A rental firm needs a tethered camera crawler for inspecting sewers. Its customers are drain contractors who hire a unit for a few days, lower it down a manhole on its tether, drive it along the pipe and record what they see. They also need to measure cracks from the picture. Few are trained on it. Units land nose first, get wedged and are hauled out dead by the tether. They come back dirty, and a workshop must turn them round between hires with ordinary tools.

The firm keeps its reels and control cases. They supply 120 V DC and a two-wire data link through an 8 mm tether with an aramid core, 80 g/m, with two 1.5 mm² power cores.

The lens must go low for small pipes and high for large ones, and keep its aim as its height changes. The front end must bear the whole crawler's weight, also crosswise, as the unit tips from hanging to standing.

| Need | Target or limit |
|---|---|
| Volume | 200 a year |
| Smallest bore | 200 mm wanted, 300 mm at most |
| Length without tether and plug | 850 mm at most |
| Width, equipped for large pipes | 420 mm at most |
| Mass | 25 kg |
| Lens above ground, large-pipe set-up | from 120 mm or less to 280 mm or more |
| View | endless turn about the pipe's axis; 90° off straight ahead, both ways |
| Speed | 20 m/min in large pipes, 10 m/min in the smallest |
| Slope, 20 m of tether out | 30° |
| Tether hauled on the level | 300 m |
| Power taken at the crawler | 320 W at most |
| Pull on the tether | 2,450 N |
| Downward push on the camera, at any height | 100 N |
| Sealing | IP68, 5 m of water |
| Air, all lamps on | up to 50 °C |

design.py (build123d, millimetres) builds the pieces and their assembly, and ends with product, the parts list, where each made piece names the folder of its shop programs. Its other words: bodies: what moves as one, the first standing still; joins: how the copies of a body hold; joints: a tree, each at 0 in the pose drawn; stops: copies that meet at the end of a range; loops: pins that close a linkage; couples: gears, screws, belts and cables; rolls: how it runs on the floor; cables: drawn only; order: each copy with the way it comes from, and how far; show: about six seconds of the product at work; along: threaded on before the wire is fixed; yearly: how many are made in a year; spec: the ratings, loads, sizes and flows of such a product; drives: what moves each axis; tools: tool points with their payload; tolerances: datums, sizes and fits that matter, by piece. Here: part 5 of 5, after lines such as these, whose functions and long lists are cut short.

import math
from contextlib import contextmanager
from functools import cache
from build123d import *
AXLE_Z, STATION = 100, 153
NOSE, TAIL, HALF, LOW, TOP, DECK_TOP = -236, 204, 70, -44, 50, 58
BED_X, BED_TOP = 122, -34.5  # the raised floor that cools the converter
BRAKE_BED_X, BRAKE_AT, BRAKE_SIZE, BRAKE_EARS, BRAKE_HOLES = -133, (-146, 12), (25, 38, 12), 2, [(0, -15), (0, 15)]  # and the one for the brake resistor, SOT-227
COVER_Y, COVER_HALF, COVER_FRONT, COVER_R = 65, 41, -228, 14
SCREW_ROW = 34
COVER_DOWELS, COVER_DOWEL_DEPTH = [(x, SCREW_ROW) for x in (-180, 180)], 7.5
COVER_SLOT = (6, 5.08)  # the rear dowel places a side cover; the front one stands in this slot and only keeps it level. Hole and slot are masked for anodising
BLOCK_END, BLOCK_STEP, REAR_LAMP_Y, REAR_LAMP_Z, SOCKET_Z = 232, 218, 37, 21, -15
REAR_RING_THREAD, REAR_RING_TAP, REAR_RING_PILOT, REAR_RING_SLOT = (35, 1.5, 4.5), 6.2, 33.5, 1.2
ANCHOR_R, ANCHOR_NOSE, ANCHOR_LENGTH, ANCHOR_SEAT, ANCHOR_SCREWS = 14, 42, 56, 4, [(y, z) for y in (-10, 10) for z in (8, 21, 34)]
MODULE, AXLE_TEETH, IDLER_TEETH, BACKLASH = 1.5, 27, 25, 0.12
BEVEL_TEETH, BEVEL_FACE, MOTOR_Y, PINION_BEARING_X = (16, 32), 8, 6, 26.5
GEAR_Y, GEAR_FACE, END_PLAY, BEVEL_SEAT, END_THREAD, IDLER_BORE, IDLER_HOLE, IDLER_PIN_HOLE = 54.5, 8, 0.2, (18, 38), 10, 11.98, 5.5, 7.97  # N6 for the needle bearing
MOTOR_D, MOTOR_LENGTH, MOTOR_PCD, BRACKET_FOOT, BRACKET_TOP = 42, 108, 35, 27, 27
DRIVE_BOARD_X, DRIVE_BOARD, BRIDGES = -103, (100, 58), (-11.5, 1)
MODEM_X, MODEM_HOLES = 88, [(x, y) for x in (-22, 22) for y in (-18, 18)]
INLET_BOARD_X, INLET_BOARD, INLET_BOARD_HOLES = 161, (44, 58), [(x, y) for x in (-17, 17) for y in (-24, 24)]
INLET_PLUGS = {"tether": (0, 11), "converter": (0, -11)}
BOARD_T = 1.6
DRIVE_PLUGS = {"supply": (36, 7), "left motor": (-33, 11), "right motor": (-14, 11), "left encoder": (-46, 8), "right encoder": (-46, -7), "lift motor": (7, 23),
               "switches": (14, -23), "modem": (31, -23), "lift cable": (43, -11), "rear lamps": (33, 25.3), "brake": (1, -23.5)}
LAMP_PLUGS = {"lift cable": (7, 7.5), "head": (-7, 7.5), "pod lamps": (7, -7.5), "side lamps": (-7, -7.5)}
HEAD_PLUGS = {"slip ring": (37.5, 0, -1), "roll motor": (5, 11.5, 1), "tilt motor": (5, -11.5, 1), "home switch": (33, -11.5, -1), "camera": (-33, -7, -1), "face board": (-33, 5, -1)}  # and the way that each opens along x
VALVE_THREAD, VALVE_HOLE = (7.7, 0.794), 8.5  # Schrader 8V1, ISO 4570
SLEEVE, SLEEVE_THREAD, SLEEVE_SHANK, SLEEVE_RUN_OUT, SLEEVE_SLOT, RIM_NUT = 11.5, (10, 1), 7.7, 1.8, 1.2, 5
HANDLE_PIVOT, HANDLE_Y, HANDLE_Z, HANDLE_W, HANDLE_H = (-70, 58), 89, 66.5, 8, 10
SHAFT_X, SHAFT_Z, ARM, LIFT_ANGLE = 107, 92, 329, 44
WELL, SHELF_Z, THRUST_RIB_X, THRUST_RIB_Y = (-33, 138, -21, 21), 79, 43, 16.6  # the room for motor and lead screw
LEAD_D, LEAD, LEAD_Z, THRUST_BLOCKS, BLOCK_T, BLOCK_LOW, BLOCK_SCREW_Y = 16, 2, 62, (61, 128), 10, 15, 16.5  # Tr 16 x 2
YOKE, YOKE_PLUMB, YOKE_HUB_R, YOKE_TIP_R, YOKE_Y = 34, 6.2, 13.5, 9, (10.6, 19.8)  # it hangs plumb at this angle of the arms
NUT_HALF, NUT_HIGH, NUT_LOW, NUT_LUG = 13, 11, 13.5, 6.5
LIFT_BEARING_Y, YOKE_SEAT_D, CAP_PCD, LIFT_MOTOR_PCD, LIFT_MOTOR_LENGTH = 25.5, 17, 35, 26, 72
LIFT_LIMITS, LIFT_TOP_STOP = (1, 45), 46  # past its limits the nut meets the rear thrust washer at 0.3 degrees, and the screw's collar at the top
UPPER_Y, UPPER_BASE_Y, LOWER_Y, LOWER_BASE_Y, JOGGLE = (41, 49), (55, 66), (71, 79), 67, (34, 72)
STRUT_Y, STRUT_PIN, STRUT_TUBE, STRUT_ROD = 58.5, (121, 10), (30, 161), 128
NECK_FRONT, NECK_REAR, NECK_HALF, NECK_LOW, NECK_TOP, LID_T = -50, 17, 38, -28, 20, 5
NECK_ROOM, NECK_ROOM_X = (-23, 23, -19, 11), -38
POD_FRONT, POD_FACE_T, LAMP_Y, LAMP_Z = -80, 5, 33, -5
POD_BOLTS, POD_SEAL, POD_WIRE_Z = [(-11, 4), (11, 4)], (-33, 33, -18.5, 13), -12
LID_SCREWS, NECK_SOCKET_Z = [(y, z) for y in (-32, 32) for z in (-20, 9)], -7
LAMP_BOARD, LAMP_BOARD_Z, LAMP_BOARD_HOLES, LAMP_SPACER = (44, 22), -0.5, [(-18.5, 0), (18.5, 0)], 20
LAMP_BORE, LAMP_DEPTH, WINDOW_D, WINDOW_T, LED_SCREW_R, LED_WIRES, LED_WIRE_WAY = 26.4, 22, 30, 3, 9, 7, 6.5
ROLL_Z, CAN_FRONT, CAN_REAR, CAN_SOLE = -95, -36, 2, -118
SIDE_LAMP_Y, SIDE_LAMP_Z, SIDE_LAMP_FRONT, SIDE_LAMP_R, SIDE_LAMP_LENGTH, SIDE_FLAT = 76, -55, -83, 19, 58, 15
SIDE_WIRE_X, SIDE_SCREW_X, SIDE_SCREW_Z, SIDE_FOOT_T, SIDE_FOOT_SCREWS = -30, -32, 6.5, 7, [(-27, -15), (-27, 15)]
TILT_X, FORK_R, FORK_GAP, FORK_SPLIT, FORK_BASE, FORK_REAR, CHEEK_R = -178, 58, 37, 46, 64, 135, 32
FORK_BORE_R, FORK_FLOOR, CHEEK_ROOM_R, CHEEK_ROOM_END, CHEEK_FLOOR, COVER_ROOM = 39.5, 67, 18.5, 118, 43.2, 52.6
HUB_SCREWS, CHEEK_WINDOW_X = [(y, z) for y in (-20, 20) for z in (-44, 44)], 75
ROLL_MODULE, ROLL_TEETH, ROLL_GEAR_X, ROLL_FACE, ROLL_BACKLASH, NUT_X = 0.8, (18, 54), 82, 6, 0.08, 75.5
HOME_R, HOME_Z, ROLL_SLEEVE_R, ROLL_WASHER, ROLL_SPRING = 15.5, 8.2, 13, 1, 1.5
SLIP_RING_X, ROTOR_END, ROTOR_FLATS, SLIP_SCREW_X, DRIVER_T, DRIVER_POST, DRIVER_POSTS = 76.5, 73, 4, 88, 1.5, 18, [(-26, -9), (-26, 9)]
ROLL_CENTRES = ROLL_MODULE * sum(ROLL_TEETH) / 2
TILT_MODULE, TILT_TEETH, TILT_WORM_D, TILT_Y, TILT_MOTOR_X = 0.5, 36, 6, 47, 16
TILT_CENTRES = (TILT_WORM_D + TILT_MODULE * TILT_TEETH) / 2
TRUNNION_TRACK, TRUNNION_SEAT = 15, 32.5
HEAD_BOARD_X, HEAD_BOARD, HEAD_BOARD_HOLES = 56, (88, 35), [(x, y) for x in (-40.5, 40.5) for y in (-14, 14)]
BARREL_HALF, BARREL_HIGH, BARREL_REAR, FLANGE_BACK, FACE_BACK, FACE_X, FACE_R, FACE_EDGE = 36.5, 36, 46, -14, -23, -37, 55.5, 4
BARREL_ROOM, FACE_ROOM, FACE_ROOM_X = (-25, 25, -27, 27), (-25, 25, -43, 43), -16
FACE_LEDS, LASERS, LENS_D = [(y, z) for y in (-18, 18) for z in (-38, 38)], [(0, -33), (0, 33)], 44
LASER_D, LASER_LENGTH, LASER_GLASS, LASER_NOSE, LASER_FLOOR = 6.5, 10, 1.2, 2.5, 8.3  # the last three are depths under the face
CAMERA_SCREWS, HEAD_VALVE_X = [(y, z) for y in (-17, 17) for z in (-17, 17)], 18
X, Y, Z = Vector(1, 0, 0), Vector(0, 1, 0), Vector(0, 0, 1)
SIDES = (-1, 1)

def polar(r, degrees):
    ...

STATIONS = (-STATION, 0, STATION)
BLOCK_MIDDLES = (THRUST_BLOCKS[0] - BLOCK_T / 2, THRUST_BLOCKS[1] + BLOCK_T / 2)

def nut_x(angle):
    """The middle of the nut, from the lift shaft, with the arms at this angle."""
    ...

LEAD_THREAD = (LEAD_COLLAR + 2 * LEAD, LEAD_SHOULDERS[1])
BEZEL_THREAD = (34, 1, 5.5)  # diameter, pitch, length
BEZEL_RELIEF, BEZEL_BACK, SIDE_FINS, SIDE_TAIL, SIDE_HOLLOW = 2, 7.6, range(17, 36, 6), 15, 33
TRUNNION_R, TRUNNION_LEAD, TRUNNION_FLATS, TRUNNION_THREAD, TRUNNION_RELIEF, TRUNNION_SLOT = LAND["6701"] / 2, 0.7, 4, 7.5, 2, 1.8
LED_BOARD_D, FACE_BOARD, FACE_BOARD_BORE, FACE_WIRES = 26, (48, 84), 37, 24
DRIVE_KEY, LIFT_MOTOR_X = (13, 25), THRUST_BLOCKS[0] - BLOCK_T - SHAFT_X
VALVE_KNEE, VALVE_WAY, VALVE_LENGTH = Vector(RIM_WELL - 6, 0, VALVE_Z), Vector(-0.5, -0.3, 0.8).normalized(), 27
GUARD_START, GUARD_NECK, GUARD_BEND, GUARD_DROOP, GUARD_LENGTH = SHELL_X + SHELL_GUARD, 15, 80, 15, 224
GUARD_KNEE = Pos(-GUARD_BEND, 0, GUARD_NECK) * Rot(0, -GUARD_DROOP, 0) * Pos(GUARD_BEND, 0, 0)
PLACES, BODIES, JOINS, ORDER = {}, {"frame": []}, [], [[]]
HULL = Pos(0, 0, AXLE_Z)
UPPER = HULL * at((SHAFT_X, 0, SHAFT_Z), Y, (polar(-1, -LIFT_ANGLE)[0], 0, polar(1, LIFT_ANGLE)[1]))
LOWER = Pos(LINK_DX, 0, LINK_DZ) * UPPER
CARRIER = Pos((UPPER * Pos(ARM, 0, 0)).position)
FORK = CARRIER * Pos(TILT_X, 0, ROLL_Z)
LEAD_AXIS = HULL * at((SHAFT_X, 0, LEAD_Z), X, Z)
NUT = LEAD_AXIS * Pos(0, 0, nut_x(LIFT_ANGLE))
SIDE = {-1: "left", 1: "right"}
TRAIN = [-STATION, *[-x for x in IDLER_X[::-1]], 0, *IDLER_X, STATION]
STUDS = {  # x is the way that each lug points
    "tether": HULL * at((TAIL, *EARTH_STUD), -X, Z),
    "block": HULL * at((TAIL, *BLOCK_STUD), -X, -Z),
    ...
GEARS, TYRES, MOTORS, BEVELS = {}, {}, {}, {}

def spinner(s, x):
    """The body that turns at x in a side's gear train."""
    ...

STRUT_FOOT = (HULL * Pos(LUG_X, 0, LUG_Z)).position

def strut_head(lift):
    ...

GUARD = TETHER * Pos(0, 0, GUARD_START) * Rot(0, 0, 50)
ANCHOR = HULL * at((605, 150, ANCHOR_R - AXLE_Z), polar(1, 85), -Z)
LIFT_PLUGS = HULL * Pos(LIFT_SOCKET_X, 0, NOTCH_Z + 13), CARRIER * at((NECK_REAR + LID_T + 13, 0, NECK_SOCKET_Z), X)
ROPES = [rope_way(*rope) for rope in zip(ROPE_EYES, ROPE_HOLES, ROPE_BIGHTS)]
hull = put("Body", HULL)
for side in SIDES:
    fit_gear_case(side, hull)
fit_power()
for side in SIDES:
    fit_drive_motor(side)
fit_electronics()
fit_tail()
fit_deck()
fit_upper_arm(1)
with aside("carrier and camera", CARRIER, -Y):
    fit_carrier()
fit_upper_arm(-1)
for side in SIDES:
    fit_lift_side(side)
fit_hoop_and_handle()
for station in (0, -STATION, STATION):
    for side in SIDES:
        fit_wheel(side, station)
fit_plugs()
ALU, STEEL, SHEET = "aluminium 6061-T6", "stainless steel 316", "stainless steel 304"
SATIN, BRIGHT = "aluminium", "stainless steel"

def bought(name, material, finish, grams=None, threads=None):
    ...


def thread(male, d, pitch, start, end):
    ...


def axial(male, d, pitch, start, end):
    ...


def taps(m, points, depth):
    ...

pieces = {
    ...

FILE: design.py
    "Bevel pinion": bought("stock bevel gear, module 1.5, 16 teeth, hardened, ordered with keyway and 17 mm hub", "steel C45", "blackened steel"),
    "Tyre": bought("pneumatic tyre 200 x 50 with butyl inner tube", "rubber", "#2e2e33 rubber", 330),
    "Inner tube": bought("pneumatic tyre 200 x 50 with butyl inner tube", "rubber", "black rubber", 70),
    "Tyre valve": bought("bent Schrader valve stem 8V1", "brass", "brass", 10, [thread(True, *VALVE_THREAD, VALVE_KNEE + VALVE_WAY * (VALVE_LENGTH - 6), VALVE_KNEE + VALVE_WAY * VALVE_LENGTH)]),
    "Valve cap": bought("hexagon valve cap 8V1", "brass", "chrome", 4, axial(False, *VALVE_THREAD, -5, 0)),
    "Reflector": bought("faceted LED reflector 26 x 17 with adhesive foot", "PC", "chrome", 2),
    "Short reflector": bought("faceted LED reflector 26 x 10 with adhesive foot", "PC", "chrome", 1.5),
    "Lamp window": bought("toughened glass window 30 x 3, ground to 0.05", "glass", "clear"),
    "Rear window": bought("toughened glass window 24 x 3", "glass", "clear"),
    "Camera window": bought("sapphire window 44 x 3", "glass", "clear", 18),
    "LED lens": bought("glass LED lens 13 x 2", "glass", "clear"),
    "Collimator": bought("collimator optic 10 x 10, 40 degrees", "acrylic", "clear"),
    "Laser window": bought("coated glass window 6.5 x 1", "glass", "#3f63b5 glass"),
    "Laser": bought("sealed laser module 6.5 x 10, 12 V 20 mA, class 2", "brass", "#3f63b5 plastic", 2),
    "Zoom camera": bought("10x zoom network camera block, 4 MP, autofocus, 12 V 4 W", "plastic", "#1c1817 plastic", 130, taps(2, CAMERA_SCREWS, 5)),
    "Rear camera": bought("network camera module 20 mm, 1 MP, 24 V 1 W through its data lead", "plastic", "black plastic", 12),
    "DC converter": bought("isolated half-brick DC converter, 43-160 V (200 V surge) to 24 V, 300 W", "aluminium", "black plastic", 110),
    "Brake resistor": bought("thick-film power resistor 4.7 ohm, 200 W, 500 V, SOT-227", "aluminium", "black plastic", 30),
    "Modem": bought("two-wire Ethernet modem with 3-port switch and serial port, 24 V 3 W", "aluminium", "dark grey paint", 45, taps(3, MODEM_HOLES, 6)),
    "Desiccant pack": bought("silica gel pack 15 g", "paper", "white plastic", 15),
    "Lamp gap pad": bought("self-adhesive soft thermal gap pad 20 x 5 x 2, 3 W/mK", "silicone", "blue rubber", 0.6),
    "Limit switch": bought("Hall limit switch 5 V 10 mA", "plastic", "black plastic", 1),
    "Home switch": bought("Hall home switch 3.3 V 10 mA", "plastic", "black plastic", 0.3),
    "Fill valve": bought("Schrader tank valve M8 x 1 with sealing ring and cap", SHEET, BRIGHT, 14, axial(True, 8, 1, 0, -7)),
    "Head valve": bought("angled Schrader test valve M6 with sealing ring and cap", SHEET, BRIGHT, 8, axial(True, 6, 1, 0, -7)),
    "Quick link": bought("wide-opening quick link 4 mm, A4, 8 kN", STEEL, BRIGHT, 14),
    "Rope eye": bought("crimped eye of a 3 mm wire rope, 5 kN", STEEL, BRIGHT, 6),
    "Rope sleeve": bought("crimp sleeve 7 x 40 for 3 mm wire rope", "aluminium", SATIN),
    "Rope stop": bought("swaged stop for 3 mm wire rope", "copper", "nickel", 2),
    "Tether socket": bought("IP68 bulkhead socket M20 x 1.5 with O-ring, 4 pins and earth, 250 V 10 A", "brass", "nickel", 45, axial(True, 20, 1.5, 0, -14) + axial(True, 24, 1.5, 12, 22)),
    "Tether plug": bought("IP68 cable plug, 4 pins and earth, 250 V 10 A", "brass", "nickel", 80, axial(False, 24, 1.5, -8, 0)),
    "Lift socket": bought("IP68 bulkhead socket M16 x 1.5 with O-ring, 10 pins, 30 V 4 A", "brass", "nickel", 20, axial(True, 16, 1.5, 0, -7) + axial(True, 16, 1, 4, 13)),
    "Lift plug": bought("IP68 cable plug, 10 pins, 30 V 4 A", "brass", "nickel", 30, axial(False, 16, 1, -8, 0)),
    "Bend guard": bought("close-wound stainless bend guard spring 18 x 250", SHEET, BRIGHT, 120),
}
pieces["Side lamp"]["threads"] = axial(True, *BEZEL_THREAD[:2], 0, BEZEL_THREAD[2])
pieces["Lamp bezel"]["threads"] = axial(False, *BEZEL_THREAD[:2], BEZEL_RELIEF, BEZEL_BACK)
pieces["Lamp ring"]["threads"] = axial(True, *REAR_RING_THREAD[:2], 0, REAR_RING_THREAD[2])
pieces["Rear block"]["threads"] = [thread(False, *REAR_RING_THREAD[:2], *[(x, s * REAR_LAMP_Y, REAR_LAMP_Z) for x in (BLOCK_END, BLOCK_END - REAR_RING_TAP)]) for s in SIDES]
pieces["Wire trunnion"]["threads"] = axial(True, 12, 1, TRUNNION_SEAT - TRUNNION_THREAD, TRUNNION_SEAT - TRUNNION_RELIEF)
pieces["Barrel"]["threads"] = [thread(False, 12, 1, (0, TRUNNION_RELIEF - TRUNNION_SEAT, 0), (0, BARREL_ROOM[0], 0))]
pieces["Bolt sleeve"]["threads"] = axial(True, *SLEEVE_THREAD, -SLEEVE_SHANK, -SLEEVE_RUN_OUT)
pieces["Lead screw"]["threads"] = axial(True, LEAD_D, LEAD, *LEAD_THREAD)
pieces["Lead nut"]["threads"] = axial(False, LEAD_D, LEAD, -NUT_HALF, NUT_HALF)

COVER_MIDDLE = (HALF - COVER_Y) / 2
SLOT_FLANKS = [[COVER_DOWELS[0][0], SCREW_ROW + s * COVER_SLOT[1] / 2, COVER_MIDDLE] for s in SIDES]
LIFT_RANGE = [angle - LIFT_ANGLE for angle in LIFT_LIMITS]
point = lambda frame, x=0, y=0, z=0: [round(v, 3) for v in (frame * Pos(x, y, z)).position]


def hinge(name, on, moves, centre, axis, **more):
    return {"name": name, "type": "hinge", "on": on, "moves": moves, "at": list(centre), "axis": list(axis), **more}


def joint_of(s, x):
    return f"{SIDE[s]} drive" if x == -STATION else spinner(s, x)


joints = [
    hinge("lift", "frame", "upper arms", point(UPPER), Y, range=LIFT_RANGE),
    hinge("level", "upper arms", "carrier", point(CARRIER), Y),
    hinge("camera roll", "carrier", "fork", point(FORK), X),
    hinge("tilt", "fork", "barrel", point(FORK), Y, range=(-110, 110)),  # at 113 degrees the faceplate meets the fork
    hinge("lead screw", "frame", "lead screw", point(LEAD_AXIS), X),
    {"name": "lead nut", "type": "slide", "on": "frame", "moves": "lead nut", "at": point(NUT), "axis": list(X), "range": [nut_x(angle) - nut_x(LIFT_ANGLE) for angle in LIFT_LIMITS[::-1]]},
    hinge("roll pinion", "fork", "roll pinion", point(FORK, z=ROLL_CENTRES), X),
    hinge("tilt worm", "fork", "tilt worm", point(FORK, 0, TILT_Y, -TILT_CENTRES), X),
    hinge("handle", "frame", "handle", point(HULL, HANDLE_PIVOT[0], 0, HANDLE_PIVOT[1]), -Y, range=(0, 165), holds_by=["Handle spring-1", "Handle link-1"], after={"lift": LIFT_RANGE[0]}),
]
loops = [{"between": ["lead nut", "upper arms"], "type": "slot", "at": point(UPPER, *polar(YOKE, 270 - YOKE_PLUMB)), "axis": list(Y), "along": list(Z)}]
couples = [
    {"follows": "lead screw", "drive": "lead nut", "ratio": -360 / LEAD, "between": ["Lead screw-1", "Lead nut-1"]},
    {"follows": "tilt worm", "drive": "tilt", "ratio": TILT_TEETH, "between": [GEARS["tilt worm"], GEARS["barrel"]]},
    {"follows": "roll pinion", "drive": "camera roll", "ratio": ROLL_TEETH[1] / ROLL_TEETH[0], "between": [GEARS["roll pinion"], GEARS["carrier"]]},
]
for side, name in SIDE.items():
    joints += [hinge(joint_of(side, x), "frame", spinner(side, x), point(HULL, x, side * GEAR_Y), -Y) for x in TRAIN]
    teeth = lambda x: AXLE_TEETH if x in STATIONS else IDLER_TEETH
    couples += [{"follows": joint_of(side, b), "drive": joint_of(side, a), "ratio": -teeth(a) / teeth(b), "between": [GEARS[spinner(side, b)], GEARS[spinner(side, a)]]} for a, b in zip(TRAIN, TRAIN[1:])]
    joints.append(hinge(f"{name} motor", "frame", f"{name} motor", point(HULL, 0, side * MOTOR_Y), X))
    couples.append({"follows": f"{name} motor", "drive": joint_of(side, 0), "ratio": BEVEL_TEETH[1] / BEVEL_TEETH[0], "between": BEVELS[side][::-1]})
    # The struts have 80 of stroke; their range is the 68 of it that the lift uses
    stroke = [(strut_head(a) - STRUT_FOOT).length - (strut_head(0) - STRUT_FOOT).length for a in LIFT_RANGE]
    joints += [
        hinge(f"{name} lower arm", "frame", f"{name} lower arm", point(LOWER, z=side * LOWER_Y[0]), Y),
        hinge(f"{name} strut", "frame", f"{name} strut", STRUT_FOOT + side * STRUT_Y * Y, Y),
        {"name": f"{name} strut rod", "type": "slide", "on": f"{name} strut", "moves": f"{name} strut rod", "at": list(STRUT_FOOT + side * STRUT_Y * Y), "axis": list((strut_head(0) - STRUT_FOOT).normalized()), "range": stroke},
    ]
    loops += [
        {"between": [f"{name} lower arm", "carrier"], "at": point(LOWER, ARM, 0, side * LOWER_Y[0]), "axis": list(Y)},
        {"between": [f"{name} strut rod", "upper arms"], "at": point(UPPER, *STRUT_PIN, side * STRUT_Y), "axis": list(Y)},
    ]

def cable(d, finish, *legs):
    """legs: (body, frame, corner points). Each corner becomes a bend of four diameters' radius, or what its neighbours leave."""
    corners = [(body, (frame * Pos(*p)).position) for body, frame, points in legs for p in points]
    ways = [(b[1] - a[1]) for a, b in zip(corners, corners[1:])]
    wanted = [0] + [4 * d * math.tan(math.radians(a.get_angle(b)) / 2) for a, b in zip(ways, ways[1:])] + [0]
    share = [min(1, 0.98 * way.length / max(a + b, 0.01)) for way, a, b in zip(ways, wanted, wanted[1:])]
    through = []
    for k, (body, corner) in enumerate(corners):
        leg = wanted[k] * min(share[max(k - 1, 0) : k + 1])
        sides = [(-1, ways[k - 1])] * (k > 0) + [(1, ways[min(k, len(ways) - 1)])] * (k < len(ways))
        through += [[body, [round(v, 2) for v in corner + way.normalized() * s * leg], [round(v, 4) for v in way.normalized()]] for s, way in sides[: 1 if leg < 0.2 else 2]]
    return {"d": d, "finish": finish, "through": through}


BOARD_TOP = BRACKET_TOP + 6 + BOARD_T


def hull_wire(d, finish, plug, lift, *points, shift=(0, 0, 0)):
    """From an upright plug of the drive board, rising to the height lift."""
    x, y = DRIVE_PLUGS[plug]
    return cable(d, finish, ("frame", HULL * Pos(shift), [(DRIVE_BOARD_X + x, y, BOARD_TOP), (DRIVE_BOARD_X + x, y, lift), *points]))


def power_pair(d, apart, *points):
    """Two single wires side by side in the hull."""
    return [cable(d, finish, ("frame", HULL * Pos(Vector(apart) * s / 2), points)) for s, finish in zip(SIDES, (RED, BLACK))]


def flat_plug(board_x, place, out):
    """From the pins of a side-entry plug on the tray to the first bend of its leads."""
    start = Vector(board_x + place[0], place[1], BOARD_TOP + 2.5)
    return start, start + out


def at_lug(stud, *distances):
    """A leg of an earth wire, in line with the barrel of a lug."""
    return "frame", STUDS[stud], [(x, 0, 2.5) for x in distances]


def lamp_wire(d, finish, plug, out, *points):
    y, z = LAMP_PLUGS[plug]
    return cable(d, finish, ("carrier", CARRIER, [(NECK_ROOM_X + LAMP_SPACER + BOARD_T, y, LAMP_BOARD_Z + z), (out, y, LAMP_BOARD_Z + z), *points]))


def head_wire(d, finish, plug, points, in_barrel=(), shift=0):
    """From a side-entry plug of the head board."""
    x, z, way = HEAD_PLUGS[plug]
    y = -CHEEK_FLOOR - 2.5 - BOARD_T
    return cable(d, finish, ("fork", FORK * Pos(0, 0, shift), [(HEAD_BOARD_X + x, y, z), (HEAD_BOARD_X + x + 9 * way, y, z), *points]), ("barrel", FORK * Pos(0, 0, shift), in_barrel))


# Rails. Tether: 120 V DC, isolated, from the surface case, which is left out. The case fuses it at 5 A, watches its insulation against the screen, which earths the hull,
#   and its stop button cuts it and with it all drives. With every drive at its limit and every lamp on, the converter gives 285 W and takes 320: 3.3 A, which leaves
#   97 V after 300 m of 2 x 1.5 mm2 (7 ohms; the line could bring 510 W). Inlet board: fuse, surge clamp and 66 uF. DC converter: 24 V, 12.5 A, fused on the drive board,
#   with a 3 A fuse of its own for the lift cable (1.7 A). Drive board: 5 V for its controller, the encoders and limit switches. The modem feeds the rear camera.
#   Head board: 12 V, 1.5 A for the zoom camera, roll and tilt motors and lasers, and 3.3 V for its controller, encoders and sensors.
# Drivers. Left and right motors: a DRV8245 bridge each on the drive board, which reports its current and limits it to 4.4 A (13.5 N m) and loses 0.6 W at the rated 3.1 A;
#   15 A plugs, 1 mm2 wires and an encoder lead each; the bridges brake by shorting. With power off, a 10 A changeover relay on the drive board shorts each motor. Lift motor: a DRV8871 limited to 0.9 A (31 N m), one six-core lead with its encoder.
#   Roll and tilt motors: a DRV8870 each on the head board, limited to 0.25 A, which is under what slips their clutches; a pair and an encoder lead each.
#   Returned energy: the converter can't sink it, so a comparator on the drive board switches a 4.7 ohm resistor across the rail from 26.6 V down to 26.1. That takes 150 W, against
#   20 W down a slope of 30 degrees and 120 W with the tyres skidding at 1 m/s. It needs no controller and is fed by the rail itself. With power off it rests, as the relays short the motors.
#   Limit switches, hull pressure and inclinometer: inputs of the drive board. Roll home, tilt angle and head pressure: inputs of the head board. There are no fans and no holding brakes.
# Lamps. Three strings, each on a TPS54302 current source that is dimmed from off to full: pod and side lamps 1.2 A, 15 W, from the lamp board, dimmed by the drive board
#   through the lift cable; face LEDs 0.5 A, 6 W, from the head board; rear lamps 0.7 A, 4 W, from the drive board.
# Data. The modem links the tether's pair to both cameras by Ethernet and to the drive board by RS-485; Ethernet and RS-485 go on to the head through lift cable and slip ring.
# Plugs. On each board, four-pole leads of unlike voltage end in unlike series. Drive board: JST PH for 5 V (encoders and limit switches, one pin-out), GH for the modem's 24 V,
#   EH for the rear lamps, XH for the brake resistor. Lamp board: PH for the head's 24 V, which passes the spindle's bore; EH for pod and side lamps, which are one string and may change places.
RED, BLACK, GREY, BLUE, GREEN = "red plastic", "black plastic", "grey plastic", "blue plastic", "green plastic"
HALL_LEADS, MOTOR_LEADS = (RED, BLACK, GREY), ((1, RED, -0.7), (1.2, GREY, 0.6))  # a Hall switch's three wires; a head motor's pair, and its encoder's four-core lead
LAMP_BACK, SIDE_LAMP_BACK, ROTOR_BEND = POD_FRONT + LAMP_DEPTH, SIDE_LAMP_FRONT + LAMP_DEPTH, FORK_FLOOR + 1.2
LIFT_MOTOR_TAIL, CONVERTER_TOP, WINDOW = SHAFT_X + LIFT_MOTOR_X - LIFT_MOTOR_LENGTH, BED_TOP + 12.7, CHEEK_WINDOW_X
cables = [
    # Outside: the tether, slack between guard and anchor so that the two tow ropes take its pull, and the loop that follows the lift
    cable(8, "#f07818 rubber", ("frame", GUARD, [(0, 0, -10), (0, 0, GUARD_NECK + GUARD_BEND * math.tan(math.radians(GUARD_DROOP / 2)))]), ("frame", GUARD * GUARD_KNEE, [(0, 0, GUARD_LENGTH + 42)]),
          ("frame", ANCHOR, [(0, 0, -20), (0, 0, ANCHOR_LENGTH + 30)])),
    *[cable(3, BRIGHT, ("frame", Pos(), rope)) for rope in ROPES],
    {"d": 8, "finish": "black rubber", "through": [
        ["carrier", point(LIFT_PLUGS[1], z=27), [1, 0, 0]],
        ["upper arms", point(HULL, 22, 0, 279), [0.78, 0, -0.63]],
        ["upper arms", point(HULL, 56, 0, 222), [-0.05, 0, -1]],
        ["frame", point(HULL, 14, 0, 180), [-0.9, 0, -0.43]],
        ["frame", point(LIFT_PLUGS[0], z=27), [0, 0, -1]],
    ]},
    # In the hull
    *power_pair(2, (2.2, 0, 2.2), (TAIL, 4, SOCKET_Z), (184, 4, SOCKET_Z), (INLET_BOARD_X, 36, SOCKET_Z), *flat_plug(INLET_BOARD_X, INLET_PLUGS["tether"], 25 * Y)[::-1]),
    *power_pair(2, (4, 0, 0), *flat_plug(INLET_BOARD_X, INLET_PLUGS["converter"], -25 * Y), (INLET_BOARD_X, -36, 12), (175, -12, -4), (175, -12, CONVERTER_TOP)),
    *power_pair(2.6, (0, 2.8, 0), *flat_plug(DRIVE_BOARD_X, DRIVE_PLUGS["supply"], 38 * X), (-18, -34, 37), (62, -34, 37), (75, -26, 0), (134, -18, 0), (134, -18, CONVERTER_TOP)),
    *[hull_wire(1.8, finish, "brake", 49, (-102, -36.5, 46), (-102, -36.5, 0), (-102, -20, -28), (-122, 21, -28), (-130, 21, -14), (BRAKE_AT[0], 21, -14), (BRAKE_AT[0], 21, BED_TOP + BRAKE_SIZE[2]), shift=(2.5 * s, s, 0))
      for s, finish in zip(SIDES, (RED, BLACK))],
    # The earth: from the socket to the rear block, and on from lug to lug to body, tray and deck, with slack for lifting block and deck off
    cable(2, GREEN, ("frame", HULL, [(TAIL, 0, SOCKET_Z + 5), (TAIL - 14, 0, SOCKET_Z + 5), (TAIL - 14, 14, 14)]), at_lug("tether", 18, 12)),
    cable(2, GREEN, at_lug("block", 12, 19), ("frame", HULL, [(186, -27, -20), (178, -36, -24), (122, -36, -24), (122, -28, 14), (106, -28, 14), (106, -35, -21.5)]), at_lug("body", 24, 12)),
    cable(2, GREEN, at_lug("body", 12, 20), ("frame", HULL, [(58, -36, 10)]), at_lug("tray", 19, 12)),
    cable(2, GREEN, at_lug("tray", 12, 20), ("frame", HULL, [(82, -37, 24), (82, -37, -12), (98, -37, -12), (98, -37, 44)]), at_lug("deck", 24, 12)),
    cable(2, BLUE, ("frame", HULL, [(TAIL, -4, SOCKET_Z), (184, -4, SOCKET_Z), (168, -33, SOCKET_Z), (128, -33, 12), (128, -33, 35), (128, -12, 35), (MODEM_X + 26, -12, 35)])),
    cable(2, BLUE, ("frame", HULL, [(MODEM_X + 26, 12, 35), (128, 12, 35), (128, 34, 35), (128, 34, 20), (150, 26, 22), (183, 12, 20), (192, 0, REAR_LAMP_Z), (TAIL, 0, REAR_LAMP_Z)])),
    hull_wire(2, GREY, "modem", 49, (-48, -30, 43), (MODEM_X - 12, -30, 43), (MODEM_X, -31, 35), (MODEM_X, -22, 35)),
    *power_pair(2, (5, 0, 0), *flat_plug(DRIVE_BOARD_X, DRIVE_PLUGS["left motor"], 27 * Y), (-136, 38, 0), (-136, 14, 0)),
    *power_pair(2, (2.2, 0, 2.2), *flat_plug(DRIVE_BOARD_X, DRIVE_PLUGS["right motor"], 27 * Y), (-117, 38, 22), (-60, 38, 22), (-40, 38, 30), (40, 38, 30), (70, 36, 0), (138, 36, 0), (138, 26, 0)),
    hull_wire(1.8, GREY, "left encoder", 49, (-149, 35, 47), (-149, 35, 0), (-149, 11.6, 0)),
    hull_wire(1.8, GREY, "right encoder", 49, (-135, -33, 47), (-120, -44, 35), (149, -44, 35), (149, -33, 28), (149, -33, 0), (149, -11.6, 0)),
    *[hull_wire(1.2, RED, "rear lamps", 50, (-62, s * 33, 50), (-50, s * 42, 33), (172, s * 42, 33), (184, s * (REAR_LAMP_Y - LED_WIRES), 29), (190, s * (REAR_LAMP_Y - LED_WIRES), REAR_LAMP_Z), (BLOCK_END - LAMP_DEPTH, s * (REAR_LAMP_Y - LED_WIRES), REAR_LAMP_Z)) for s in SIDES],
    # To the lift drive, each with a loop that lets the deck be lifted off
    cable(2, BLUE, ("frame", HULL, [(MODEM_X - 16, 22, 35), (MODEM_X - 16, 30, 35), (-46, 30, 35), (-46, 4, 43), (-26, 4, 43), (-26, 4, SHELF_Z)])),
    hull_wire(2.5, BLACK, "lift motor", 52, (-62, 16, 52), (-48, 36, 42), (34, 36, 42), (34, 19, 42), (LIFT_MOTOR_TAIL + 4, 19, 42), (LIFT_MOTOR_TAIL + 4, 9.4, LEAD_Z - 9.5)),
    hull_wire(3, BLACK, "lift cable", 52, (-58, -27, 50), (-46, -37, 43), (34, -37, 43), (34, -17, 43), (-14, -17, 43), (-27, -3, 43), (-27, -3, SHELF_Z)),
    *[hull_wire(0.7, finish, "switches", 46.2, (-56, y, 44.2), (x + 30, y, 44.2), (x + 30, -8, 42.2), (x, -8, 44.2), (x, -2.5, 44.2), shift=(0.8 * k, 0, 0.8 * k))
      for x, y in ((BLOCK_MIDDLES[0] + 8, -23.5), (BLOCK_MIDDLES[1] - 18, -25)) for k, finish in enumerate(HALL_LEADS)],
    # In the carrier
    lamp_wire(3, BLACK, "lift cable", 0, (0, -17, 4), (7, -14, NECK_SOCKET_Z - 4), (7, 0, NECK_SOCKET_Z), (NECK_REAR - 2, 0, NECK_SOCKET_Z)),
    lamp_wire(3, BLACK, "head", 3, (3, -3, -15.5), (-15, 0, -15.5), (-15, 0, ROLL_Z), (TILT_X + SLIP_RING_X + 24, 0, ROLL_Z)),
    cable(2, BLUE, ("carrier", CARRIER, [(NECK_REAR - 2, 3.5, NECK_SOCKET_Z), (6, 3.5, NECK_SOCKET_Z), (0, 3.5, -16), (-13, 3.5, -16), (-13, 3.5, ROLL_Z), (TILT_X + SLIP_RING_X + 24, 3.5, ROLL_Z)])),
    *[lamp_wire(1.5, RED, "pod lamps", -3, (-3, 10 + s, -16), (-22, 10 + s, -16), (-32, s * 1.5, POD_WIRE_Z - 1), (-53, s * 1.5, POD_WIRE_Z - 1), (-52, s * (LAMP_Y - LED_WIRES), LAMP_Z - 1), (LAMP_BACK, s * (LAMP_Y - LED_WIRES), LAMP_Z - 1)) for s in SIDES],
    *[lamp_wire(1.5, RED, "side lamps", -3, (-3, -6, -16), (-17 + s, -5, -16), (-17 + s, -5, -38), (SIDE_WIRE_X + 1, s * 5, SIDE_LAMP_Z), (SIDE_WIRE_X, s * (SIDE_LAMP_Y - LED_WIRES), SIDE_LAMP_Z), (SIDE_LAMP_BACK, s * (SIDE_LAMP_Y - LED_WIRES), SIDE_LAMP_Z)) for s in SIDES],
    # In the head
    head_wire(1.5, BLACK, "slip ring", [(WINDOW + 1, -48, 0), (WINDOW + 1, -30, 0), (ROTOR_BEND, -16, -0.9), (ROTOR_BEND, 0, -0.9), (ROTOR_END, 0, -0.9)]),
    cable(1.5, BLUE, ("fork", FORK, [(ROTOR_END, 0, 0.9), (ROTOR_BEND, 0, 0.9), (ROTOR_BEND, -16, 0.9), (WINDOW - 3, -30, 1), (WINDOW - 3, -51.5, 1), (1.4, -51.5, 1.4), (1.4, -40, 1.4)]), ("barrel", FORK, [(1.4, -23, 1.4), (38, -23, 6), (38, -10, 6), (FACE_ROOM_X + 48, -10, 6)])),
    *[head_wire(d, finish, "roll motor", [(WINDOW + 1, -50, 3), (WINDOW + 1, -34, 3), (95, -29, 15), (123, -16, ROLL_CENTRES + 2), (123, -6.7, ROLL_CENTRES + 1)], shift=shift) for d, finish, shift in MOTOR_LEADS],
    *[head_wire(d, finish, "tilt motor", [(WINDOW - 1, -50, -3), (WINDOW - 1, -32, -3), (70, -14, -14), (70, 14, -14), (WINDOW, 32, -2), (WINDOW, TILT_Y, -2), (58, TILT_Y, -TILT_CENTRES), (TILT_MOTOR_X + 31, TILT_Y, -TILT_CENTRES)], shift=shift) for d, finish, shift in MOTOR_LEADS],
    *[head_wire(0.6, finish, "home switch", [(WINDOW + 3, -49, -3), (WINDOW + 3, -33, -3), (90, -32, 0), (90, -HOME_R - 5.5, 0)], shift=k - 1) for k, finish in enumerate(HALL_LEADS)],

    head_wire(1.2, RED, "camera", [(9, -50, -3), (1, -51, -1), (1, -40, -1)], [(1, -23, -1), (38, -23, -6), (38, -10, -6), (FACE_ROOM_X + 48, -10, -6)]),
    *[head_wire(1, finish, "face board", [(9, -50, 5), (-1.2, -51, 0.6), (-1.2, -40, 0.6)], [(-1.2, -23, 0.6), (s / 2 - 4, -22.5, FACE_WIRES), (-8, s / 2, FACE_WIRES - s / 2), (FACE_BACK + BOARD_T, s / 2, FACE_WIRES - s / 2)], s / 2)
      for s, finish in zip(SIDES, (RED, BLACK))],  # a pair for the LEDs, and one for the lasers
    *[cable(0.8, finish, ("barrel", FORK, [(FACE_BACK, y + s * 1.8, z), (FACE_X + LASER_NOSE + LASER_LENGTH, y + s * 1.8, z)])) for y, z in LASERS for s, finish in zip(SIDES, (BLACK, RED))],
]

product = {
    "name": "Tethered sewer inspection crawler with camera lift",
    "yearly": 200,
    "pieces": pieces,
    "bodies": BODIES,
    "joins": JOINS,
    "joints": joints,
    "loops": loops,
    "couples": couples,
    "stops": [{"joint": "handle", "at": 0, "between": ["Crossbar-1", "Handle pad-1"]}],
    # Ratings are at the joint, after gears, bushes and seals. The wheels make 20 m/min and pull 190 N, enough for 30 degrees; lead screw and tilt worm lock themselves.
    "drives": [
        *[{"joint": f"{name} drive", "by": MOTORS[f"{name} motor"], "rated": 9.5, "peak": 13.5, "speed": 192} for name in SIDE.values()],
        {"joint": "lift", "by": MOTORS["lift"], "rated": 22, "peak": 31, "speed": 5},
        {"joint": "camera roll", "by": MOTORS["roll"], "rated": 0.6, "peak": 1, "speed": 40},
        {"joint": "tilt", "by": MOTORS["tilt"], "rated": 0.35, "peak": 0.55, "speed": 21},
    ],
    "tools": [{"on": "Camera window-1", "at": point(FORK, FACE_X), "payload_kg": 0}],
    "rolls": {"along": [-1, 0, 0], "wheels": [[joint_of(s, x), TYRES[spinner(s, x)]] for s in SIDES for x in (-STATION, STATION)]},
    "cables": cables,
    "order": ORDER[0],
    # A side cover is measured from its inner face, its dowel hole and its front bore; the slot's flanks are a fit.
    "tolerances": {"Side cover": {"datums": [[0, SCREW_ROW, 0], [*COVER_DOWELS[1], COVER_MIDDLE], [-STATION, 0, COVER_MIDDLE]], "features": [{"at": side, "place": 0.03} for side in SLOT_FLANKS]}},
    "show": [
        {"move": {"lift": LIFT_RANGE[0] + 4, "roll": 150}, "seconds": 1.4},
        {"light": True, "move": {"roll": 500}, "seconds": 1.2},
        {"move": {"lift": 0}, "seconds": 1.2},
        {"move": {"tilt": 90}, "seconds": 0.8},
        {"move": {"camera roll": 360}, "seconds": 1.8},
        {"move": {"tilt": 0}, "seconds": 0.6},
    ],
    "spec": {"grams": 25000, "volts": 120, "watts": 320, "ip": 68, "loads": [{"on": "Rear block-1", "newtons": 2450, "way": [1, 0, 0]}]},
}
